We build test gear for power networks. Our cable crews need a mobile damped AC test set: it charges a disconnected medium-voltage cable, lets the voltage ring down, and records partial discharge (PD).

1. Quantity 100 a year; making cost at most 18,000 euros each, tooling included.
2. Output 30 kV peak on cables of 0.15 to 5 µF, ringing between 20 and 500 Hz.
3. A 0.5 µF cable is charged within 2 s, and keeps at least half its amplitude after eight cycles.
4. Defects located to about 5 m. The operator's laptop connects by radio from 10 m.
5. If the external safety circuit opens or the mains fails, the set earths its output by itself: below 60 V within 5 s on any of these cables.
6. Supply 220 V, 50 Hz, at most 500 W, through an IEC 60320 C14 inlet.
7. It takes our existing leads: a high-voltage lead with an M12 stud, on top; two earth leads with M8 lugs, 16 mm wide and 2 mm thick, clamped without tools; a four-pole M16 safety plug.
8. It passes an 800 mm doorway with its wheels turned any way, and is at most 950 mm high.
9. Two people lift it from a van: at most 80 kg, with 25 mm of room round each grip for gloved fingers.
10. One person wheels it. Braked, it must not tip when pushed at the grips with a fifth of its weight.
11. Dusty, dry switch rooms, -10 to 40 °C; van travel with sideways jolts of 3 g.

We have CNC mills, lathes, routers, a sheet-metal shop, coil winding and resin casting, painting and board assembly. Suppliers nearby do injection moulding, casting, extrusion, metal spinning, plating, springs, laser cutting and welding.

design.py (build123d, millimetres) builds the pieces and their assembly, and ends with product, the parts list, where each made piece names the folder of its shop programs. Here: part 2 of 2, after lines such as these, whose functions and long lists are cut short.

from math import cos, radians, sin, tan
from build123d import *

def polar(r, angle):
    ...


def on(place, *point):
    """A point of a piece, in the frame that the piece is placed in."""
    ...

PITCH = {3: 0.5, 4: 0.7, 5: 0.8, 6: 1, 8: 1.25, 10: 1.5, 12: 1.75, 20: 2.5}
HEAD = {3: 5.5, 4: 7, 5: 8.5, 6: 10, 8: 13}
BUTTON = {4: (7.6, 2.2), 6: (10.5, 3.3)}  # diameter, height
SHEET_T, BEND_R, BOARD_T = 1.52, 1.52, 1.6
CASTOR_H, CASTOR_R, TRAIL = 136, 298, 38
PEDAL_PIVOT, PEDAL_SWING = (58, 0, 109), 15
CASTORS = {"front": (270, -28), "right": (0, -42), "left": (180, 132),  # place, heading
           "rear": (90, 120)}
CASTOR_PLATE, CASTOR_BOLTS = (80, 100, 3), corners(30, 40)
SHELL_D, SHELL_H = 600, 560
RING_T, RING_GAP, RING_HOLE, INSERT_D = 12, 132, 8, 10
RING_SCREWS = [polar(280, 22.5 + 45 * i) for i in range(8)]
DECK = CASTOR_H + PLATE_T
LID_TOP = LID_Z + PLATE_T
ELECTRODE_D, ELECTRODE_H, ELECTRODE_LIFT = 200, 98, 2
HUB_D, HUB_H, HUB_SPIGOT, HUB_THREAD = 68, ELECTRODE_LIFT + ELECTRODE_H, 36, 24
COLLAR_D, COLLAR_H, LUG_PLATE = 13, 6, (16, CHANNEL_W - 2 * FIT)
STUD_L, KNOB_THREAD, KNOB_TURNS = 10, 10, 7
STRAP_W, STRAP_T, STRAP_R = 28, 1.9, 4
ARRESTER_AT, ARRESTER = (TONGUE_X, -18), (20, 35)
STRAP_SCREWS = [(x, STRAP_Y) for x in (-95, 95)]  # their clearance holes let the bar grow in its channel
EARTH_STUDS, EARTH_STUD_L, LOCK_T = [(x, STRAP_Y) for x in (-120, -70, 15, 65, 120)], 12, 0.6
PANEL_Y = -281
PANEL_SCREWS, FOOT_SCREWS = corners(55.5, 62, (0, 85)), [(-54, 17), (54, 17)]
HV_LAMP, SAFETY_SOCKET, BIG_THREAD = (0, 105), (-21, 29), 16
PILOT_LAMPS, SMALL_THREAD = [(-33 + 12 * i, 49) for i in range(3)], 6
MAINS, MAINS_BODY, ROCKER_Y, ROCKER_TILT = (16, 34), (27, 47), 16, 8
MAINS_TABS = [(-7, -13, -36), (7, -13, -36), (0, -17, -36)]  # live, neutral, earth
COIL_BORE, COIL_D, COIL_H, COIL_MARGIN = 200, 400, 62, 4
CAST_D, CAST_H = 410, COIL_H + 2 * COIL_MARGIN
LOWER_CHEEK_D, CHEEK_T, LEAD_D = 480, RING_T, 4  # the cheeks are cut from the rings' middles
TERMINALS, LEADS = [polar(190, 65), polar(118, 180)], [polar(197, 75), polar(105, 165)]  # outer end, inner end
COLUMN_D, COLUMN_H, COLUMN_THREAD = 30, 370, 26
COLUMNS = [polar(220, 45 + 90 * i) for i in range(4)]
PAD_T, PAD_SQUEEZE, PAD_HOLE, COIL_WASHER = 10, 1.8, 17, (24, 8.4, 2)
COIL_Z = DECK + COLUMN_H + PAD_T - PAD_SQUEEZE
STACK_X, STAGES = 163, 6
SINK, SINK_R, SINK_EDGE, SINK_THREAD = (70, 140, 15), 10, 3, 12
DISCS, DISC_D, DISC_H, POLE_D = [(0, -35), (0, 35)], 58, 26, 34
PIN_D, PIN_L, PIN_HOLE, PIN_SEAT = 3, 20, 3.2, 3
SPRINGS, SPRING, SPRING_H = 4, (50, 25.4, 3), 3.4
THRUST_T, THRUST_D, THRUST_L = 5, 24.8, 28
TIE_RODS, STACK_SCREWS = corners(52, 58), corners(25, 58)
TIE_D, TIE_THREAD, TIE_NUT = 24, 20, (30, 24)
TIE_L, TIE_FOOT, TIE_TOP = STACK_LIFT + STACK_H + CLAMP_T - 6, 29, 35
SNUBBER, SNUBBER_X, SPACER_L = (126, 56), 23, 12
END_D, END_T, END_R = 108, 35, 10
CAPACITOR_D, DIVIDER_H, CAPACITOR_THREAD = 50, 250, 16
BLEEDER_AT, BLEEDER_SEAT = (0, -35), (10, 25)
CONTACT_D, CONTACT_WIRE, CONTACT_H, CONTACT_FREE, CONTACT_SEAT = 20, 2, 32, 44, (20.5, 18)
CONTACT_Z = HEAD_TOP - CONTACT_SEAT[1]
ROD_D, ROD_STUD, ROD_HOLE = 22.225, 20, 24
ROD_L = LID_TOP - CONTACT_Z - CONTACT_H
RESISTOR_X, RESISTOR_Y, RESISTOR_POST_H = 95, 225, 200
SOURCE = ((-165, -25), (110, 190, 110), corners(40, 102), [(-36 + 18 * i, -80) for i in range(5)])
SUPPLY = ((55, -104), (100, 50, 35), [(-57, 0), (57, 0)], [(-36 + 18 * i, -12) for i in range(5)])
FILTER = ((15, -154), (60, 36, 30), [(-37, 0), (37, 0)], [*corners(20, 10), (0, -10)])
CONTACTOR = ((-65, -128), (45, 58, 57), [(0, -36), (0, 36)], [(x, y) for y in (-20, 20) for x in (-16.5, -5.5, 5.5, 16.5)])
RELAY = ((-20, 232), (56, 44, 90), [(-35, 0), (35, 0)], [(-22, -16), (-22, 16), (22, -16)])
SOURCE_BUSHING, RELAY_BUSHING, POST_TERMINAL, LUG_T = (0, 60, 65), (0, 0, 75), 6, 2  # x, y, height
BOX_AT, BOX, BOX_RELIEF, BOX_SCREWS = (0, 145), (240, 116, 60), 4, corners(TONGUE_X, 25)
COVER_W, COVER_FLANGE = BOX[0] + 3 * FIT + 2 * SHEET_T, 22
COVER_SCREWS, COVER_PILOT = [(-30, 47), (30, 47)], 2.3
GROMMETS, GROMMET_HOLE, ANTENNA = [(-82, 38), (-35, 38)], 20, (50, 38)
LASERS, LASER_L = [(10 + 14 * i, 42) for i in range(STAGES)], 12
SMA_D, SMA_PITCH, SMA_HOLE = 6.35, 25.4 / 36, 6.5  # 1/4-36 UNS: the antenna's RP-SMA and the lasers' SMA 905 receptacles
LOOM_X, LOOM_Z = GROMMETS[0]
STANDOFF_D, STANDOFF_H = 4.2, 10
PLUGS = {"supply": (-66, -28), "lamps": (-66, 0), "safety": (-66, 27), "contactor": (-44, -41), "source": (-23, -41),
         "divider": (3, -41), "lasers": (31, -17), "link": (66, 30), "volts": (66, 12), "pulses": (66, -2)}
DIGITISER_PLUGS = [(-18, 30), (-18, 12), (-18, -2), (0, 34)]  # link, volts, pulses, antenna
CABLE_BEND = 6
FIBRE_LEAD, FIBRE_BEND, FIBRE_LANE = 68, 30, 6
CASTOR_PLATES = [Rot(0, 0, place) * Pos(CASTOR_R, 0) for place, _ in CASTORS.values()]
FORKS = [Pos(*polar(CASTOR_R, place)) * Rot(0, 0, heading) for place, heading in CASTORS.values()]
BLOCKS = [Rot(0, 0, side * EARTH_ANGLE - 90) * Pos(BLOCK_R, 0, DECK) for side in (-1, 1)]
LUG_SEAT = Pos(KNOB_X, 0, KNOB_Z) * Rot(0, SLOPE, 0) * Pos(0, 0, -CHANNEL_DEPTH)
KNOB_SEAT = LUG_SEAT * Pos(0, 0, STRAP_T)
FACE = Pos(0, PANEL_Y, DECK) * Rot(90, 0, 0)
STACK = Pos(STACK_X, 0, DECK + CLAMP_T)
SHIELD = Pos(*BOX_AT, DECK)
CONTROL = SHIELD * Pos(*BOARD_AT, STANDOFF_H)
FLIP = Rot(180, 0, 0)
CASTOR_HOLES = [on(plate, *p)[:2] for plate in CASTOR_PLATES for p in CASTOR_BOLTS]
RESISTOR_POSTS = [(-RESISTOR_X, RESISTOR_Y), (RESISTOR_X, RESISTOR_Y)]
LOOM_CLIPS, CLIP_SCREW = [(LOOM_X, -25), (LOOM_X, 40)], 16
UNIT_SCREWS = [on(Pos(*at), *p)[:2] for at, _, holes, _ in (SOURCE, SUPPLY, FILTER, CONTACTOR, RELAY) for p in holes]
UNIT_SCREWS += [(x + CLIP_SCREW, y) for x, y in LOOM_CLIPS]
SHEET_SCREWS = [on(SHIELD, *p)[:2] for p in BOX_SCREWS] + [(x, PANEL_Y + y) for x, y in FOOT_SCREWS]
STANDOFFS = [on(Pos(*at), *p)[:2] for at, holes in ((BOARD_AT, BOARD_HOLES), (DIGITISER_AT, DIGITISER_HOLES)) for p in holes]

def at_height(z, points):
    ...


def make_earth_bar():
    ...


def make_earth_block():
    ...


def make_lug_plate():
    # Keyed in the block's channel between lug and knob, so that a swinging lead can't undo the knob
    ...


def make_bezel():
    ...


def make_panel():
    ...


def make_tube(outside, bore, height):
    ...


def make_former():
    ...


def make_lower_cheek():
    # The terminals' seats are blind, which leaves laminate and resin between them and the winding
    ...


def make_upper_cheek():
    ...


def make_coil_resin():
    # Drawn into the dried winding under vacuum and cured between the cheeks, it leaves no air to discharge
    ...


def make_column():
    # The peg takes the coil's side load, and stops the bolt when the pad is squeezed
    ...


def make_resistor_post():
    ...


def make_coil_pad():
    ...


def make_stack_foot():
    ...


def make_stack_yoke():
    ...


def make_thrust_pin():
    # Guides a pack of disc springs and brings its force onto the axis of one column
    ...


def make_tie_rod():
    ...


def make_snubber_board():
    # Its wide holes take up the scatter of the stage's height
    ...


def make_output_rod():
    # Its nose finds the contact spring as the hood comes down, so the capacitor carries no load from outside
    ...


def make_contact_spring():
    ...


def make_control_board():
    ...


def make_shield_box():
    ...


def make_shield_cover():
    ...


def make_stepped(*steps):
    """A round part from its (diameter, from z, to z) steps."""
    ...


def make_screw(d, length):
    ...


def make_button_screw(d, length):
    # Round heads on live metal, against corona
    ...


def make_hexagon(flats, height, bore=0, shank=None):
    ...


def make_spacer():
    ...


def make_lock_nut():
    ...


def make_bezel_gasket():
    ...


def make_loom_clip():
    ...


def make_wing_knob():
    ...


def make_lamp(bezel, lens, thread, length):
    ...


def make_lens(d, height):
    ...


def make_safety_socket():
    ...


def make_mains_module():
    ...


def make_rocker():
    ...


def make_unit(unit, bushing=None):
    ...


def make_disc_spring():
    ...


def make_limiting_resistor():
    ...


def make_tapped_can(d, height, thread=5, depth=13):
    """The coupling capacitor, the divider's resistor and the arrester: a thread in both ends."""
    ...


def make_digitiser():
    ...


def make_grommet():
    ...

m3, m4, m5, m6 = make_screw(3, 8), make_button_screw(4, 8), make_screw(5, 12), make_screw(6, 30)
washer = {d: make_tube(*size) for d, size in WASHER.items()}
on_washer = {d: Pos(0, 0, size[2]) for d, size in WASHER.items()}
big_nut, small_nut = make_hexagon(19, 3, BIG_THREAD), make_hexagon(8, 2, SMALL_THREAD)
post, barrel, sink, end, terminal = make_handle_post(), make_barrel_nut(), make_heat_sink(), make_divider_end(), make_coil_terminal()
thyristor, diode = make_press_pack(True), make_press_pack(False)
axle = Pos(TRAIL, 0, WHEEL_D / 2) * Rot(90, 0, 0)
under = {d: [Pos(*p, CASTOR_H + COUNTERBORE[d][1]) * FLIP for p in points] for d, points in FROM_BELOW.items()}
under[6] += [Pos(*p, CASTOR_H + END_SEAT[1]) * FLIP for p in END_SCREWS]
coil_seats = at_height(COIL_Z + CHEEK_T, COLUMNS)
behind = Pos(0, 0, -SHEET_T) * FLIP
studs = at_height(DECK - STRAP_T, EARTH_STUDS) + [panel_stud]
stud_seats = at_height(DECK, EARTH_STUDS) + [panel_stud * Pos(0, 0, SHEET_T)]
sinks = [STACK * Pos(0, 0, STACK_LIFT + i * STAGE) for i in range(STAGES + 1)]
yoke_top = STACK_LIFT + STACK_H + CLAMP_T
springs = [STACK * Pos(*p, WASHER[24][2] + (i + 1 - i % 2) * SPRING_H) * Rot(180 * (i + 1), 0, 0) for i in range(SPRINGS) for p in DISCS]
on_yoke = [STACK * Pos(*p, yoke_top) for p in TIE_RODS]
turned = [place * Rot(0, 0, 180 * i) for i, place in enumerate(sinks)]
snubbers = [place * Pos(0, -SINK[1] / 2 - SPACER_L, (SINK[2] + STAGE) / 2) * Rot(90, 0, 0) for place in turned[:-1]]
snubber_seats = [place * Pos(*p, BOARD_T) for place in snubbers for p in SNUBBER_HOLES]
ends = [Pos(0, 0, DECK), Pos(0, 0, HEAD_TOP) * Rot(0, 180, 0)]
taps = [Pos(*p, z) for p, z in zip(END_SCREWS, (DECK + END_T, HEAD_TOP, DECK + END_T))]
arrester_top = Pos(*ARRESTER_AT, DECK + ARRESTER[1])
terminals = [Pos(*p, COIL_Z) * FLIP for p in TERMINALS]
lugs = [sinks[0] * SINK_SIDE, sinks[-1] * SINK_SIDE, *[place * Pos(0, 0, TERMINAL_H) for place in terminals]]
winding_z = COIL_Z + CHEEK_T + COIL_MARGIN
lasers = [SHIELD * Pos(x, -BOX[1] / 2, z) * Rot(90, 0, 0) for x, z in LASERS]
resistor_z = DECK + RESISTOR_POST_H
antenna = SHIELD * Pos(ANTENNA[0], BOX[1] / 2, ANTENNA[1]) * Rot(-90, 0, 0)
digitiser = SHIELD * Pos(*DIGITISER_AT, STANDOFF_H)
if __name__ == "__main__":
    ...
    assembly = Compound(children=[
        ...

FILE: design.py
        *[place * FLIP * make_lock_nut() for place in at_height(CASTOR_H - CASTOR_PLATE[2], CASTOR_HOLES)],  # Castor nut
        Pos(0, 0, DECK - STRAP_T) * make_earth_bar(),  # Earth bar-1
        *[place * m5 for place in at_height(DECK, STRAP_SCREWS)],  # Earth bar screw
        *[place * make_stepped((5, 0, EARTH_STUD_L)) for place in studs + [Pos(*ARRESTER_AT, DECK - STRAP_T)]],  # Earth stud
        *[place * make_tube(10, 5.3, LOCK_T) for place in stud_seats],  # Earth lock washer
        *[place * Pos(0, 0, LOCK_T) * make_hexagon(8, 4.7, 5) for place in stud_seats],  # Earth nut
        *[place * make_earth_block() for place in BLOCKS],  # Earth block
        *[place * washer[4] for place in under[4]],  # Block washer
        *[place * on_washer[4] * make_screw(4, 20) for place in under[4]],  # Block screw
        *[place * LUG_SEAT * make_lug_plate() for place in BLOCKS],  # Lug plate
        *[place * KNOB_SEAT * make_wing_knob() for place in BLOCKS],  # Wing knob
        *[place * KNOB_SEAT * make_stepped((8, -STUD_L, 0), (COLLAR_D, 0, COLLAR_H)) for place in BLOCKS],  # Knob stud
        Pos(0, PANEL_Y, DECK) * make_panel(),  # Panel-1
        FACE * make_bezel(),  # Bezel-1
        FACE * make_bezel_gasket(),  # Bezel gasket-1
        *[FACE * Pos(*p) * behind * m3 for p in PANEL_SCREWS],  # Bezel screw
        FACE * Pos(*HV_LAMP) * make_lamp(24, 15, BIG_THREAD, 25),  # HV lamp-1
        FACE * Pos(*HV_LAMP) * make_lens(15, 6),  # HV lamp lens-1
        *[FACE * Pos(*p) * make_lamp(10, 4, SMALL_THREAD, 12) for p in PILOT_LAMPS],  # Pilot lamp
        *[FACE * Pos(*p) * make_lens(4, 3) for p in PILOT_LAMPS],  # Pilot lamp lens
        FACE * Pos(*SAFETY_SOCKET) * make_safety_socket(),  # Safety socket-1
        *[FACE * Pos(*p) * behind * big_nut for p in (HV_LAMP, SAFETY_SOCKET)],  # Large panel nut
        *[FACE * Pos(*p) * behind * small_nut for p in PILOT_LAMPS],  # Small panel nut
        FACE * Pos(*MAINS) * make_mains_module(),  # Mains module-1
        FACE * Pos(*MAINS) * Pos(0, ROCKER_Y) * Rot(0, -ROCKER_TILT, 0) * make_rocker(),  # Mains switch rocker-1
        Pos(*SOURCE[0], DECK) * make_unit(SOURCE, SOURCE_BUSHING),  # HV source-1
        Pos(*SUPPLY[0], DECK) * make_unit(SUPPLY),  # Power supply-1
        Pos(*FILTER[0], DECK) * make_unit(FILTER),  # Mains filter-1
        Pos(*CONTACTOR[0], DECK) * make_unit(CONTACTOR),  # Contactor-1
        Pos(*RELAY[0], DECK) * make_unit(RELAY, RELAY_BUSHING),  # Earthing relay-1
        *[place * make_loom_clip() for place in at_height(DECK, LOOM_CLIPS)],  # Loom clip
        *[place * m5 for place in at_height(DECK + LUG_T, UNIT_SCREWS) + at_height(DECK + SHEET_T, SHEET_SCREWS)],  # Unit screw
        SHIELD * make_shield_box(),  # Shield box-1
        SHIELD * Pos(0, 0, BOX[2] + SHEET_T) * FLIP * make_shield_cover(),  # Shield cover-1

        *[SHIELD * Pos(s * COVER_W / 2, y, z) * Rot(0, s * 90, 0) * make_stepped((2.9, -6.5, 0), (5.6, 0, 2.4)) for s in (-1, 1) for y, z in COVER_SCREWS],  # Cover screw
        *[SHIELD * Pos(*p) * make_tube(STANDOFF_D, 3, STANDOFF_H) for p in STANDOFFS],  # Standoff
        *[SHIELD * Pos(*p, STANDOFF_H + BOARD_T) * m3 for p in STANDOFFS],  # Board screw
        *[SHIELD * Pos(x, -BOX[1] / 2, z) * Rot(90, 0, 0) * make_grommet() for x, z in GROMMETS],  # Grommet
        CONTROL * make_control_board(),  # Control board-1
        digitiser * make_digitiser(),  # Digitiser-1
        antenna * make_stepped((SMA_D, -8, 0), (9, 0, 45)),  # Antenna-1
        *[place * make_stepped((SMA_D, -SHEET_T, 8), (9, -SHEET_T - LASER_L, -SHEET_T)) for place in lasers],  # Trigger laser
        *[place * make_hexagon(8, 2, SMA_D) for place in lasers + [antenna * behind]],  # SMA nut
        Pos(STACK_X, 0, DECK) * make_stack_foot(),  # Stack foot-1
        *[STACK * Pos(*p) * washer[24] for p in DISCS],  # Spring seat washer
        *[place * make_disc_spring() for place in springs],  # Disc spring

        *[sinks[0] * Pos(*p, -THRUST_T) * make_thrust_pin() for p in DISCS],  # Thrust pin
        *[place * sink for place in turned],  # Heat sink
        *[place * Pos(*p, (SINK[2] - PIN_L) / 2) * make_stepped((PIN_D, 0, PIN_L)) for place in sinks for p in DISCS],  # Centring pin
        *[place * Pos(*DISCS[1], SINK[2]) * thyristor for place in sinks[:-1]],  # Thyristor
        *[place * Pos(*DISCS[0], SINK[2]) * diode for place in sinks[:-1]],  # Diode
        STACK * Pos(0, 0, yoke_top) * FLIP * make_stack_yoke(),  # Stack yoke-1
        *[STACK * Pos(*p) * make_tie_rod() for p in TIE_RODS],  # Tie rod
        *[place * washer[20] for place in on_yoke],  # Tie washer
        *[place * on_washer[20] * make_hexagon(*TIE_NUT, TIE_THREAD) for place in on_yoke],  # Tie nut
        *[place * Pos(0, 0, -BOARD_T - SPACER_L) * make_spacer() for place in snubber_seats],  # Snubber spacer
        *[place * make_snubber_board() for place in snubbers],  # Snubber board
        *[place * washer[4] for place in snubber_seats],  # Snubber washer
        *[place * on_washer[4] * m4 for place in snubber_seats],  # Snubber screw
        *[place * washer[4] for place in lugs],  # Terminal washer
        *[place * on_washer[4] * m4 for place in lugs],  # Terminal screw
        *[place * end for place in ends],  # Divider end
        Pos(0, 0, DECK + END_T) * make_tapped_can(CAPACITOR_D, DIVIDER_H, 8, CAPACITOR_THREAD),  # Coupling capacitor-1
        *[place * Pos(0, 0, CONTACT_SEAT[1]) * FLIP * make_screw(8, 30) for place in ends],  # Capacitor screw
        Pos(*BLEEDER_AT, DECK + END_T) * make_tapped_can(16, DIVIDER_H),  # Divider resistor-1
        *[place * Pos(*BLEEDER_AT, BLEEDER_SEAT[1]) * FLIP * make_screw(5, 20) for place in ends],  # Divider screw
        *[place * make_button_screw(6, 10) for place in taps],  # Divider terminal screw
        Pos(*ARRESTER_AT, DECK) * make_tapped_can(*ARRESTER),  # Arrester-1
        arrester_top * m5,  # Arrester screw-1
        Pos(0, 0, CONTACT_Z) * make_contact_spring(),  # Contact spring-1
        Pos(0, 0, LID_TOP - ROD_L) * make_output_rod(),  # Output rod-1
        *[place * make_resistor_post() for place in at_height(DECK, RESISTOR_POSTS)],  # Resistor post
        Pos(0, RESISTOR_Y, resistor_z) * make_limiting_resistor(),  # Limiting resistor-1
        *[place * make_screw(8, 20) for place in at_height(resistor_z + LUG_T, RESISTOR_POSTS)],  # Resistor screw
        *[place * make_column() for place in at_height(DECK, COLUMNS)],  # Column
        *[place * washer[8] for place in under[8]],  # Column washer
        *[place * on_washer[8] * make_screw(8, 30) for place in under[8]],  # Column screw
        *[place * make_coil_pad() for place in at_height(DECK + COLUMN_H, COLUMNS)],  # Coil pad
        Pos(0, 0, COIL_Z) * make_lower_cheek(),  # Lower cheek-1
        Pos(0, 0, COIL_Z) * make_former(),  # Former-1
        Pos(0, 0, winding_z) * make_tube(COIL_D, COIL_BORE, COIL_H),  # Winding-1
        Pos(0, 0, COIL_Z + CHEEK_T) * make_coil_resin(),  # Coil resin-1
        Pos(0, 0, COIL_Z + CHEEK_T + CAST_H) * make_upper_cheek(),  # Upper cheek-1
        *[place * terminal for place in terminals],  # Coil terminal
        *[place * make_tube(*COIL_WASHER) for place in coil_seats],  # Coil washer
        *[place * Pos(0, 0, COIL_WASHER[2]) * make_hexagon(13, 5.3, shank=(8, 20)) for place in coil_seats],  # Coil bolt
    ])

    def copies(name, last, first=1):
        return [f"{name}-{i}" for i in range(first, last + 1)]

    def thread(male, d, start, stop, pitch=None):
        return {"male": male, "d": d, "pitch": pitch or PITCH[d], "from": [0, 0, start], "to": [0, 0, stop]}

    def made(name, material, finish, **more):
        return {name: {"folder": name.lower().replace(" ", "_"), "material": material, "finish": finish, **more}}

    def bought(name, material, finish, grams, **more):
        return {"bought": name, "material": material, "finish": finish, "grams": grams, **more}

    def put(names, way=(0, 0, 1), travel=60):
        return {"put": [names] if isinstance(names, str) else names, "from": list(way), "travel": travel}

    def screwed(name, last, first=1, way=(0, 0, -1), travel=60):
        return [put(copies(f"{name} {part}", last, first), way, travel) for part in ("washer", "screw")]

    def toward(place, *way):
        return tuple(Vector(on(place, *way)) - place.position)

    def cable(d, finish, *points, bend=None):
        """Straight runs from point to point, with an arc at each corner."""
        p = [Vector(point) for point in points]
        ways = [(b - a).normalized() for a, b in zip(p, p[1:])]
        turns = [tan(radians(a.get_angle(b)) / 2) for a, b in zip(ways, ways[1:])]
        room = [((b - a).length - 1) / (s + t) for a, b, s, t in zip(p, p[1:], [0, *turns], [*turns, 0])]
        backs = [turn * min(bend or CABLE_BEND * d, before, after) for turn, before, after in zip(turns, room, room[1:])]
        arcs = [TangentArc(at - a * back, at + b * back, tangent=a) for at, a, b, back in zip(p[1:], ways, ways[1:], backs)]
        through = [(p[0], ways[0]), *[(arc @ t, arc % t) for arc in arcs for t in (0, 0.5, 1)], (p[-1], ways[-1])]
        return {"d": d, "finish": finish, "through": [["frame", tuple(at), tuple(way)] for at, way in through]}

    def lead(place, *point, rise=15):
        """A terminal, and the point at which its wire has left it."""
        return [on(place, *point), on(place * Pos(0, 0, rise), *point)]

    def wire(d, finish, start, stop, *via):
        return cable(d, finish, *start, *via, *reversed(stop))

    def unit_leads(unit, rise):
        return [lead(Pos(*unit[0], DECK + unit[1][2] + POST_TERMINAL), *p, rise=rise) for p in unit[3]]

    def bushing_top(unit, bushing):
        return on(Pos(*unit[0], DECK + unit[1][2]), *bushing)

    def round_box(i):
        """One lane from the relay, down behind the shield box, clear of its cut edges, and past the source."""
        low = ((-60, 220), (-86, 206.5), (-104, 206.5), (-136, 218), (-136, 78), (-102, 78), (-102, -70))
        return [(-62, 212, DECK + 102 + 3 * i), *[(x, y, DECK + 15 + 4 * i) for x, y in low]]

    def plug(name, dx=0, dy=0):
        return lead(CONTROL * Pos(*PLUGS[name], BOARD_T), dx, dy, rise=27)

    def harness(i, r=4.5):
        """One lane of the low-voltage loom, from the front through its clips and the shield box's grommet."""
        dx, dz = polar(r, 28 * i)
        return [(LOOM_X + dx, y, DECK + z + dz) for y, z in ((-80, 80), (-50, LOOM_Z), (BOX_AT[1] - BOX[1] / 2 + 8, LOOM_Z))]

    LIVE, NEUTRAL, EARTH, PLUS, MINUS, SIGNAL, HV = (c + " rubber" for c in ("brown", "blue", "green-yellow", "red", "black", "grey", "white"))
    source, supply, mains_filter, contactor = unit_leads(SOURCE, 20), unit_leads(SUPPLY, 25), unit_leads(FILTER, 30), unit_leads(CONTACTOR, 18)
    relay = unit_leads(RELAY, 8)
    laser_pins = [lead(place, x, 0, -SHEET_T - LASER_L, rise=-8) for place in lasers for x in (-2, 2)]
    inlet = [lead(FACE * Pos(*MAINS, 4), *tab, rise=-16) for tab in MAINS_TABS]
    earth = [lead(place, 0, 0, EARTH_STUD_L, rise=20) for place in studs]
    lamps = [lead(FACE * Pos(*p), side * d / 4, 0, -z, rise=-15)
             for p, d, z in [(HV_LAMP, BIG_THREAD, 31)] + [(p, SMALL_THREAD, 18) for p in PILOT_LAMPS] for side in (-1, 1)]
    over_front = (-45, -175, DECK + 100)
    stack_low, stack_high, coil_in, coil_out = (on(place * on_washer[4], 0, 0, BUTTON[4][1]) for place in lugs)
    link_z = resistor_z + LUG_T + 4
    resistor = [(x, y - HEAD[8] / 2, link_z) for x, y in RESISTOR_POSTS]
    divider_low, divider_high, divider_guard = (on(place, 0, 0, BUTTON[6][1]) for place in taps)
    # Ring lugs and ferrules are left out, and a cable of several cores is drawn as one
    cables = [
        # Mains: module, filter, 24 V supply, and through the contactor to the HV source
        wire(2.8, LIVE, inlet[0], mains_filter[0]),
        wire(2.8, NEUTRAL, inlet[1], mains_filter[1]),
        wire(2.8, LIVE, mains_filter[2], supply[2]),
        wire(2.8, NEUTRAL, mains_filter[3], supply[3]),
        wire(2.8, LIVE, mains_filter[2], contactor[2]),
        wire(2.8, NEUTRAL, mains_filter[3], contactor[3]),
        wire(2.8, LIVE, contactor[6], source[2], (-90, -100, DECK + 130)),
        wire(2.8, NEUTRAL, contactor[7], source[3], (-85, -104, DECK + 130)),
        # Protective earth, and the return of source and switch
        wire(2.8, EARTH, inlet[2], earth[2]),
        wire(2.8, EARTH, earth[3], mains_filter[4]),
        wire(2.8, EARTH, earth[3], supply[4]),
        wire(2.8, EARTH, earth[1], earth[5]),
        wire(4, EARTH, relay[2][:1], earth[0], (-20, 206, DECK + 100), *round_box(0), (-104, -150, DECK + 30)),
        wire(4, EARTH, earth[0], source[0], (-135, -132, DECK + 136)),
        wire(4, MINUS, earth[0], source[1], (-125, -136, DECK + 142)),
        cable(6, EARTH, earth[4][0], (120, -190, DECK + 38), (135, -122, DECK + 38), (240, -105, DECK + 38), (240, 0, DECK + 60), stack_low),
        # 24 V, lamps, safety loop and source control
        wire(2, PLUS, supply[0], plug("supply", dy=1.75), *harness(0)),
        wire(2, MINUS, supply[1], plug("supply", dy=-1.75), *harness(1)),
        *[wire(1.4, (PLUS, MINUS)[i % 2], lamp, plug("lamps", dy=12.25 - 3.5 * i), over_front, *harness(2 + i)) for i, lamp in enumerate(lamps)],
        wire(4, SIGNAL, lead(FACE * Pos(*SAFETY_SOCKET), 2.5, 2.5, -19, rise=-15), plug("safety"), over_front, *harness(10)),
        *[wire(1.4, SIGNAL, contactor[k], plug("contactor", 3.5 * i - 5.25), *harness(11))
          for i, k in enumerate((0, 4, 1, 5))],
        *[wire(1.4, SIGNAL, relay[i], contactor[k], *round_box(i + 1), (-98, -95, DECK + 75)) for i, k in enumerate((0, 4))],
        wire(4, SIGNAL, source[4], plug("source", 1.75), (-95, -95, DECK + 125), *harness(0, 0)),
        # Measuring signals, the six lasers in series, and their fibres with SMA 905 plugs
        cable(4, MINUS, divider_guard, (53, -30, DECK + 44), on(arrester_top, 0, 0, 5)),
        cable(3, MINUS, divider_low, *[(GROMMETS[1][0], y, DECK + LOOM_Z) for y in (60, 104)], plug("divider", -1.75)[0]),
        *[wire(3, SIGNAL, plug(name), lead(digitiser, *p, BOARD_T + 9, rise=18)) for name, p in zip(("link", "volts", "pulses"), DIGITISER_PLUGS)],
        wire(2, MINUS, lead(digitiser, *DIGITISER_PLUGS[3], BOARD_T + 9, rise=17), lead(antenna, 0, 0, -8, rise=-14)),
        *[wire(1.2, PLUS, a, b) for a, b in zip([plug("lasers", -1.75), *laser_pins[1::2]], [*laser_pins[::2], plug("lasers", 1.75)])],
        *[cable(2.2, "orange plastic", *lead(laser, 0, 0, 8, rise=FIBRE_LEAD + i * FIBRE_LANE),
                *lead(place * Pos(*DISCS[1], SINK[2] + DISC_H / 2) * Rot(0, -90, 0), 0, 0, DISC_D / 2 + 4, rise=FIBRE_LEAD)[::-1],
                bend=FIBRE_BEND) for i, (laser, place) in enumerate(zip(lasers, sinks))],
        # 30 kV: source and earthing relay, limiting resistor, switch, inductor, divider head
        cable(8, HV, bushing_top(SOURCE, SOURCE_BUSHING), (-165, 35, link_z + 15), (-RESISTOR_X, 150, link_z), resistor[0]),
        cable(8, HV, bushing_top(RELAY, RELAY_BUSHING), (-10, 160, link_z - 15), (-RESISTOR_X, 160, link_z), resistor[0]),
        cable(8, HV, resistor[1], (*TERMINALS[0], link_z), coil_in),
        cable(8, HV, stack_high, (243, 0, DECK + 304), (243, 122, DECK + 304), (130, 122, DECK + 325), coil_in),
        *[cable(2.5, "copper", lug, (*p, COIL_Z - 25), (*p, winding_z)) for lug, p in zip((coil_in, coil_out), LEADS)],
        cable(8, HV, coil_out, (-85, -55, DECK + 344), divider_high),
    ]

    BELOW, FRONT, BACK, LEFT, RIGHT = (0, 0, -1), (0, -1, 0), (0, 1, 0), (-1, 0, 0), (1, 0, 0)
    CASTOR = "swivel castor 100 mm with brake, 100 kg"
    MODULE = "mains inlet IEC 60320 C14, prewired to its two-pole switch and two fuses 5 A 250 V"
    LAMINATE, ALUMINIUM = "phenolic laminate", "aluminium 6061-T6"
    RAW = "#9a8f5a plastic"
    castor_parts = ("Castor plate", "Castor fork", "Castor wheel", "Castor tyre", "Castor pedal")
    bar_studs = copies("Earth stud", 5) + ["Earth stud-7"]
    knobs = {"left knob": 1, "right knob": 2}

    product = {
        "name": "Damped AC partial discharge test unit, 30 kV",
        "yearly": 100,
        "pieces": {
            **made("Base", LAMINATE, "#202022 plastic"),
            **made("Shell", LAMINATE, "#d8140c paint"),
            **made("Lid", LAMINATE, "#2c2b2c plastic"),
            **made("Guide post", LAMINATE, RAW),
            **made("Top ring", LAMINATE, RAW),
            **made("Bottom ring", LAMINATE, RAW),
            **made("Handle post", "acetal (POM)", "#343232 plastic"),
            **made("Handle bar", LAMINATE, "#f4502c paint"),
            **made("Barrel nut", "free-cutting steel 11SMnPb30", "blackened steel"),
            **made("Electrode", "aluminium 5052-H32", "aluminium"),
            **made("Electrode hub", ALUMINIUM, "aluminium", threads=[thread(False, 12, 0, HUB_THREAD), thread(False, 12, HUB_H, HUB_H - HUB_THREAD)]),
            **made("Earth bar", "copper", "copper"),
            **made("Earth block", "copper", "copper"),
            **made("Lug plate", "copper", "copper"),
            **made("Bezel", "ABS V0", "#5e6260 plastic"),
            **made("Panel", "aluminium 5052-H32", "#cfd0cc paint"),
            **made("Former", LAMINATE, RAW),
            **made("Lower cheek", LAMINATE, RAW),
            **made("Upper cheek", LAMINATE, RAW),
            **made("Coil terminal", "brass C360", "brass"),
            **made("Column", LAMINATE, RAW),
            **made("Coil pad", "rubber NR", "black rubber"),
            **made("Resistor post", LAMINATE, RAW),
            **made("Heat sink", ALUMINIUM, "aluminium"),
            **made("Stack foot", LAMINATE, RAW),
            **made("Stack yoke", LAMINATE, RAW),
            **made("Tie rod", LAMINATE, RAW, threads=[thread(True, TIE_THREAD, 0, -TIE_FOOT), thread(True, TIE_THREAD, TIE_L, TIE_L + TIE_TOP)]),
            **made("Thrust pin", "free-cutting steel 11SMnPb30", "blackened steel"),
            **made("Snubber board", "FR4", "green plastic"),
            **made("Divider end", ALUMINIUM, "aluminium"),
            **made("Output rod", "brass C360", "brass", threads=[thread(True, 12, ROD_L, ROD_L + ROD_STUD)]),
            **made("Contact spring", "stainless steel 304", "silver"),
            **made("Control board", "FR4", "green plastic"),
            **made("Shield box", "galvanised steel DX51D", "zinc steel"),
            **made("Shield cover", "galvanised steel DX51D", "zinc steel"),
            "Castor plate": bought(CASTOR, "steel", "zinc steel", 220),
            "Castor fork": bought(CASTOR, "steel", "zinc steel", 330),
            "Castor wheel": bought(CASTOR, "PP", "#55595b plastic", 90),
            "Castor tyre": bought(CASTOR, "rubber", "#35302c rubber", 100),
            "Castor pedal": bought(CASTOR, "PA6", "black plastic", 25),
            "Wing knob": bought("wing knob with stud M8x10", "PA6", "#eed838 plastic", 6),
            "Knob stud": bought("wing knob with stud M8x10", "stainless steel 304", "stainless steel", 7, threads=[thread(True, 8, 0, -STUD_L)]),
            "Earth lock washer": bought("serrated lock washer DIN 6798 A5.3", "spring steel", "zinc steel", 0.3),
            **{name: bought("conical spring washer DIN 6796 M4", "spring steel", "zinc steel", 0.4)
               for name in ("Block washer", "Snubber washer", "Terminal washer")},
            "Ring insert": bought("threaded insert M6 in M10, 12 long", "steel", "zinc steel", 4, threads=[
                thread(True, INSERT_D, 0, RING_T), thread(False, 6, 0, RING_T)]),
            "Snubber spacer": bought("hexagon spacer M4 x 12, male and female", "brass", "brass", 4, threads=[
                thread(True, 4, 0, -8), thread(False, 4, SPACER_L, SPACER_L - 8)]),
            "Lid gasket": bought("foam sealing strip 8 x 5", "foam", "black foam", 12),
            "Bezel gasket": bought("foam sealing strip 8 x 2", "foam", "black foam", 1),
            "Loom clip": bought("standoff cable clamp, 15 mm bundle, for an M5 screw", "PA6", "white plastic", 4),
            "HV lamp": bought("panel lamp 16 mm, red LED 24 V 0.5 W", "PC", "black plastic", 9, threads=[thread(True, BIG_THREAD, 0, -20, 1)]),
            "HV lamp lens": bought("panel lamp 16 mm, red LED 24 V 0.5 W", "PC", "#e01008 plastic", 1),
            "Pilot lamp": bought("panel lamp 6 mm, LED 5 to 24 V 0.2 W", "brass", "chrome", 3, threads=[thread(True, SMALL_THREAD, 0, -12, 0.5)]),
            "Pilot lamp lens": bought("panel lamp 6 mm, LED 5 to 24 V 0.2 W", "PC", "clear", 0.1),

            "Safety socket": bought("circular socket M16, 4 poles", "zinc", "chrome", 12, inside="black plastic", threads=[thread(True, BIG_THREAD, 0, -14, 1)]),
            "Large panel nut": bought("panel nut M16x1", "brass", "chrome", 3, threads=[thread(False, BIG_THREAD, 0, 3, 1)]),
            "Small panel nut": bought("panel nut M6x0.5", "brass", "chrome", 0.5, threads=[thread(False, SMALL_THREAD, 0, 2, 0.5)]),
            "Mains module": bought(MODULE, "PA6", "black plastic", 30),
            "Mains switch rocker": bought(MODULE, "PA6", "black plastic", 2),
            "HV source": bought("constant-current HV power supply, short-circuit proof, 220 V in, 32 kV 10 mA out, 380 W", "aluminium", "aluminium", 3500),
            "Power supply": bought("enclosed power supply, 220 V in, 24 V 35 W out", "aluminium", "aluminium", 230),
            "Mains filter": bought("mains filter 250 V 6 A", "steel", "zinc steel", 120),
            "Contactor": bought("contactor 250 V 9 A, two poles and a holding contact, coil 24 V 3 W", "PA6", "grey plastic", 220),
            "Earthing relay": bought("HV earthing relay 40 kV, normally closed by its spring, coil 24 V 5 W", "PBT-GF30", "black plastic", 450),
            "Arrester": bought("gas discharge arrester 230 V 20 kA, ends tapped M5", "ceramic", "white plastic", 30, threads=[
                thread(False, 5, 0, 13), thread(False, 5, ARRESTER[1], ARRESTER[1] - 13)]),
            "Trigger laser": bought("laser diode 940 nm 2 V 0.4 W in an SMA 905 bulkhead receptacle", "brass", "chrome", 6, threads=[
                thread(True, SMA_D, 8, -SHEET_T, SMA_PITCH)]),
            "SMA nut": bought("panel nut 1/4-36 UNS", "brass", "brass", 0.5, threads=[thread(False, SMA_D, 0, 2, SMA_PITCH)]),
            "Digitiser": bought("digitiser module, 2 channels 100 MS/s, with Wi-Fi, 24 V 6 W", "FR4", "#1c3f78 plastic", 90),
            "Antenna": bought("Wi-Fi stub antenna on an RP-SMA bulkhead", "PC", "black plastic", 8, threads=[thread(True, SMA_D, 0, -8, SMA_PITCH)]),
            "Grommet": bought("grommet 20 x 15", "rubber", "black rubber", 2),
            "Thyristor": bought("light-triggered thyristor 6.5 kV, press pack 58 x 26, leakage under 0.1 mA at 5 kV and 40 C", "ceramic", "white plastic", 260),
            "Diode": bought("rectifier diode 6.5 kV, press pack 58 x 26, leakage under 0.1 mA at 5 kV and 40 C", "ceramic", "white plastic", 260),

            "Disc spring": bought("disc spring DIN 2093 A50, free height 4.1", "spring steel", "blackened steel", 34),
            "Tie nut": bought("glass-epoxy nut M20, 24 high", LAMINATE, RAW, 21, threads=[thread(False, TIE_THREAD, 0, TIE_NUT[1])]),
            "Coupling capacitor": bought("discharge-free capacitor 1 nF 50 kV, ends tapped M8", "PP", "#b5651d plastic", 700, threads=[
                thread(False, 8, 0, CAPACITOR_THREAD), thread(False, 8, DIVIDER_H, DIVIDER_H - CAPACITOR_THREAD)]),
            "Divider resistor": bought("HV resistor 300 Mohm 50 kV, ends tapped M5", "ceramic", "#8a1c14 paint", 120, threads=[
                thread(False, 5, 0, 13), thread(False, 5, DIVIDER_H, DIVIDER_H - 13)]),
            "Limiting resistor": bought("ceramic tube resistor 100 kohm 40 kV 3 kJ, on brackets", "ceramic", "#2f6b3c paint", 300),
            # Wound in the shop from bought wire, paper and tape, and drawn as one ring without its paper margins
            "Winding": bought("enamelled copper wire 1.6 mm, 1620 turns with layer paper and glass tape", "copper", "copper", 28000),
            "Coil resin": bought("epoxy casting resin, vacuum grade", "epoxy", "#7a4a1e plastic", 3000),
            "Coil washer": bought("large nylon washer DIN 9021 8.4", "PA6", "white plastic", 1),
            "Coil bolt": {"bought": "ISO4017 M8x20", "material": "PA6-GF30", "finish": "white plastic"},
            "Insulating plug": bought("rubber blanking plug for a 15 mm hole", "rubber EPDM", "black rubber", 1.5),
            **{name: {"bought": size} for size, names in {
                "ISO4762 M3x8": ["Board screw", "Bezel screw"], "ISO7380 M4x8": ["Terminal screw", "Snubber screw"],
                "ISO4762 M4x20": ["Block screw"], "ISO4762 M5x12": ["Unit screw", "Earth bar screw", "Arrester screw"],
                "ISO4762 M5x20": ["Divider screw"], "STUD M5x12": ["Earth stud"], "ISO7380 M6x10": ["Divider terminal screw"],
                "ISO4762 M6x25": ["Lid screw"], "ISO4762 M6x30": ["Base screw"], "ISO7380 M6x30": ["Hub screw"], "ISO4762 M8x20": ["Resistor screw"],
                "ISO4017 M8x25": ["Castor screw"], "ISO4762 M8x30": ["Column screw", "Capacitor screw"], "ISO4017 M8x80": ["Handle screw"],
                "ISO7040 M8": ["Castor nut"], "ISO4032 M5": ["Earth nut"], "NYLON M20": ["Tie washer"],
                "ISO7089 M6": ["Lid washer", "Base washer", "Hub washer"], "ISO7089 M8": ["Handle washer", "Column washer"],
                "ISO7089 M24": ["Spring seat washer"],
                "ISO2338 3x20": ["Centring pin"], "TAPPING 2.9x6.5": ["Cover screw"], "STANDOFF M3x10": ["Standoff"]}.items() for name in names},
        },
        "bodies": {
            "frame": ["Base-1"],
            **{f"{side} {body}": [f"Castor {part}-{i}" for part in parts] for i, side in enumerate(CASTORS, 1)
               for body, parts in (("fork", ["fork"]), ("wheel", ["wheel", "tyre"]), ("pedal", ["pedal"]))},
            **{name: [f"Wing knob-{i}", f"Knob stud-{i}"] for name, i in knobs.items()},
            "rocker": ["Mains switch rocker-1"],
        },
        # Threads with no lock nut or spring washer are set with threadlocker, but for the knobs'
        "joins": [
            ["Top ring-1", "Shell-1", "glue"], ["Bottom ring-1", "Shell-1", "glue"], ["Lid gasket-1", "Lid-1", "glue"],
            ["Electrode-1", "Electrode hub-1", "weld"], ["Bezel gasket-1", "Bezel-1", "glue"],
            *[[name, "Earth bar-1", "press"] for name in bar_studs], ["Earth stud-6", "Panel-1", "press"],
            *[[name, "Base-1", "glue"] for name in copies("Castor screw", 16)],
            *[[name, "Base-1", "press"] for name in copies("Insulating plug", 3)],
            ["Lower cheek-1", "Former-1", "glue"], ["Upper cheek-1", "Former-1", "glue"], ["Winding-1", "Former-1", "linked"],
            ["Coil terminal-1", "Lower cheek-1", "glue"], ["Coil terminal-2", "Lower cheek-1", "glue"], ["Coil resin-1", "Lower cheek-1", "glue"],
            ["Mains module-1", "Panel-1", "snap"], ["HV lamp lens-1", "HV lamp-1", "press"],
            *[[f"Pilot lamp lens-{i}", f"Pilot lamp-{i}", "press"] for i in (1, 2, 3)],
            *[[name, "Shield box-1", "press"] for name in copies("Standoff", len(STANDOFFS))],
            *[[name, "Shield box-1", "snap"] for name in copies("Grommet", 2)],
        ],
        "joints": [
            *[joint for i, (side, place) in enumerate(zip(CASTORS, FORKS), 1) for joint in (
                {"name": f"{side} swivel", "type": "hinge", "on": "frame", "moves": f"{side} fork", "at": on(place, 0, 0, CASTOR_H - 15), "axis": [0, 0, 1]},
                {"name": f"{side} wheel", "type": "hinge", "on": f"{side} fork", "moves": f"{side} wheel", "at": on(place * axle), "axis": toward(place, 0, 1, 0)},
                {"name": f"{side} brake", "type": "hinge", "on": f"{side} fork", "moves": f"{side} pedal", "at": on(place, *PEDAL_PIVOT),
                 "axis": toward(place, 0, 1, 0), "range": [0, PEDAL_SWING], "holds_by": [f"Castor pedal-{i}", f"Castor fork-{i}"]})],
            *[{"name": name, "type": "screw", "on": "frame", "moves": name, "at": on(place * KNOB_SEAT), "axis": toward(place * KNOB_SEAT, 0, 0, 1),
               "pitch": PITCH[8], "range": [0, 360 * KNOB_TURNS], "comes_out": True} for name, place in zip(knobs, BLOCKS)],
            {"name": "mains switch", "type": "hinge", "on": "frame", "moves": "rocker", "at": on(FACE * Pos(*MAINS), 0, ROCKER_Y), "axis": [0, 0, 1],
             "range": [0, 2 * ROCKER_TILT], "holds_by": ["Mains switch rocker-1", "Mains module-1"]},
        ],
        # On its swivels it rolls any way
        "rolls": {"along": [1, 0, 0], "wheels": [[f"{side} wheel", f"Castor tyre-{i}"] for i, side in enumerate(CASTORS, 1)]},
        "cables": cables,
        "order": [
            {"put": ["Base-1"]},
            {"group": "earth bar", "steps": [{"put": ["Earth bar-1"]}, put(bar_studs, BELOW, 20)]},
            put("@earth bar"), put(copies("Earth bar screw", 2)),
            put(copies("Earth lock washer", 5)), put(copies("Earth nut", 5)), put(copies("Earth block", 2)), *screwed("Block", 4),
            *[put(names, toward(place * KNOB_SEAT, 0, 0, 1), 20) for i, place in enumerate(BLOCKS, 1)
              for names in (f"Lug plate-{i}", [f"Wing knob-{i}", f"Knob stud-{i}"])],
            *[put([f"{part}-{i}" for part in castor_parts], BELOW) for i in range(1, 5)],
            *[put(f"Castor nut-{4 * i + k + 1}", toward(place, 0, 1 if on(place.inverse() * CASTOR_PLATES[i], *bolt)[1] > 0 else -1, 0), 250)
              for i, place in enumerate(FORKS) for k, bolt in enumerate(CASTOR_BOLTS)],
            put(copies("Castor screw", 16)),
            put(["HV source-1", "Power supply-1", "Mains filter-1", "Contactor-1", "Earthing relay-1", *copies("Loom clip", 2)], travel=180),
            put(copies("Unit screw", 14), travel=130),
            {"group": "shield", "steps": [
                {"put": ["Shield box-1"]}, put(copies("Standoff", len(STANDOFFS)), BELOW, 20), put(copies("Grommet", 2), FRONT, 20),
                put("Antenna-1", BACK, 20), put("SMA nut-7", FRONT, 10)]},
            put("@shield", travel=200), put(copies("Unit screw", 18, 15), travel=80),
            put(["Control board-1", "Digitiser-1"], travel=80), put(copies("Board screw", len(STANDOFFS))),
            put(copies("Trigger laser", STAGES), BACK, 15), put(copies("SMA nut", STAGES), FRONT, 15),
            {"group": "switch", "steps": [
                {"put": ["Stack foot-1"]}, put(copies("Spring seat washer", 2)),
                *[put(copies("Disc spring", 2 * i + 2, 2 * i + 1)) for i in range(SPRINGS)], put(copies("Thrust pin", 2)),
                *[step for i in range(1, STAGES + 2) for step in (
                    put(f"Heat sink-{i}"), put(copies("Centring pin", 2 * i, 2 * i - 1)), put([f"Thyristor-{i}", f"Diode-{i}"]))][:-1],
                put(copies("Tie rod", 4), travel=350), put("Stack yoke-1"), put(copies("Tie washer", 4)), put(copies("Tie nut", 4)),
                *[step for i, way in enumerate([FRONT, BACK] * (STAGES // 2), 1) for step in (
                    put(copies("Snubber spacer", 2 * i, 2 * i - 1), way), put(f"Snubber board-{i}", way), *screwed("Snubber", 2 * i, 2 * i - 1, way))],
                *screwed("Terminal", 2, way=RIGHT)]},
            put("@switch", travel=200), *screwed("Base", 12, 9), put("Arrester-1"), put("Arrester screw-1"),
            {"group": "divider", "steps": [
                {"put": ["Divider end-1"]}, put("Coupling capacitor-1"), put("Capacitor screw-1", BELOW),
                put("Divider end-2"), put("Capacitor screw-2"), put("Divider resistor-1", FRONT),
                put("Divider screw-1", BELOW), put("Divider screw-2"), put(copies("Divider terminal screw", 3), travel=20), put("Contact spring-1")]},
            put("@divider", travel=350), *screwed("Base", 15, 13), put(copies("Insulating plug", 3), BELOW, 20),
            {"group": "panel", "steps": [
                {"put": ["Panel-1"]}, put("Earth stud-6", BELOW, 20), put("Earth lock washer-6"), put("Earth nut-6"),
                put("Safety socket-1", FRONT), put("Large panel nut-2", BACK),
                put(["HV lamp-1", "HV lamp lens-1"], FRONT), put("Large panel nut-1", BACK),
                *[put([f"Pilot lamp-{i}", f"Pilot lamp lens-{i}"], FRONT) for i in (1, 2, 3)], put(copies("Small panel nut", 3), BACK),
                put(["Mains module-1", "Mains switch rocker-1"], FRONT), put("Bezel-1", FRONT), put(copies("Bezel screw", 4), BACK),
                put("Bezel gasket-1", travel=180)]},
            put("@panel", travel=200), put(copies("Unit screw", 20, 19), travel=15),
            # The cables are laid here, and each lug goes under its screw or nut as that is tightened
            {"put": ["Shield cover-1"], "path": [[0, 0, 25], [-25, 0, 0], [0, 0, 60]]},
            put(copies("Cover screw", 2), LEFT, 20), put(copies("Cover screw", 4, 3), RIGHT, 20),
            put(copies("Column", 4) + copies("Resistor post", 2) + copies("Guide post", 4), travel=400), *screwed("Column", 10),
            put("Limiting resistor-1", travel=200), put(copies("Resistor screw", 2)),
            {"group": "inductor", "steps": [
                {"put": ["Former-1"]}, put("Lower cheek-1", BELOW), put("Upper cheek-1", travel=120), {"put": ["Winding-1"], "in_place": "wound"},
                {"put": ["Coil resin-1"], "in_place": "poured"}, put(copies("Coil terminal", 2), BELOW), *screwed("Terminal", 4, 3)]},
            put(copies("Coil pad", 4)), put("@inductor", travel=350), put(copies("Coil washer", 4)), put(copies("Coil bolt", 4), travel=180),
            {"group": "hood", "steps": [
                {"put": ["Lid-1"]}, put("Lid gasket-1", BELOW),
                {"group": "electrode", "steps": [{"put": ["Electrode hub-1"]}, put("Electrode-1", travel=120)]},
                put("@electrode"), *screwed("Hub", 3), put("Output rod-1", BELOW),
                *[step for i in (1, 2) for step in (
                    {"group": f"handle {i}", "steps": [
                        {"put": [f"Handle bar-{i}"]}, put(f"Handle post-{2 * i - 1}", LEFT), put(f"Handle post-{2 * i}", RIGHT),
                        put(copies("Barrel nut", 2 * i, 2 * i - 1), FRONT)]},
                    put(f"@handle {i}"))],
                *screwed("Handle", 4, travel=90),
                {"group": "drum", "steps": [{"put": ["Shell-1"]}, put("Top ring-1"), put("Bottom ring-1", BELOW), put(copies("Ring insert", 8), BELOW)]},
                put("@drum", BELOW, 270),
                *[{"put": [f"Lid {part}-{i}"], "path": [[0, 0, -40], [-x / 4, -y / 4, 0], [0, 0, -SHELL_H]]}
                  for i, (x, y) in enumerate(RING_SCREWS, 1) for part in ("washer", "screw")]]},
            put("@hood", travel=700), *screwed("Base", 8),
        ],
        "show": [
            {"move": {f"{side} swivel": -heading for side, (_, heading) in CASTORS.items()}, "seconds": 0.8},
            {"move": {"roll": -250}, "seconds": 1.2},
            {"move": {f"{side} brake": PEDAL_SWING for side in CASTORS}, "seconds": 0.6},
            {"move": {name: 360 * 4 for name in knobs}, "seconds": 1},
            {"move": {name: 0 for name in knobs}, "seconds": 1},
            {"move": {"mains switch": 2 * ROCKER_TILT}, "seconds": 0.4},
            {"light": True, "seconds": 1.5},
        ],
        "spec": {"loads": [*[{"on": name, "newtons": 750, "way": [0, 0, 1]} for name in copies("Handle bar", 2)],
                           {"on": "Bezel-1", "newtons": 200, "way": BACK}, {"on": "Electrode-1", "newtons": 200, "way": RIGHT},
                           {"on": "Earth block-2", "newtons": 150, "way": RIGHT}, {"on": "Winding-1", "newtons": 1000, "way": RIGHT}],
                 "volts": 220, "watts": 420, "size": [757, None, LID_TOP + ELECTRODE_LIFT + ELECTRODE_H], "grams": 92000, "mates": [["Electrode hub-1", "M12"]]},
    }
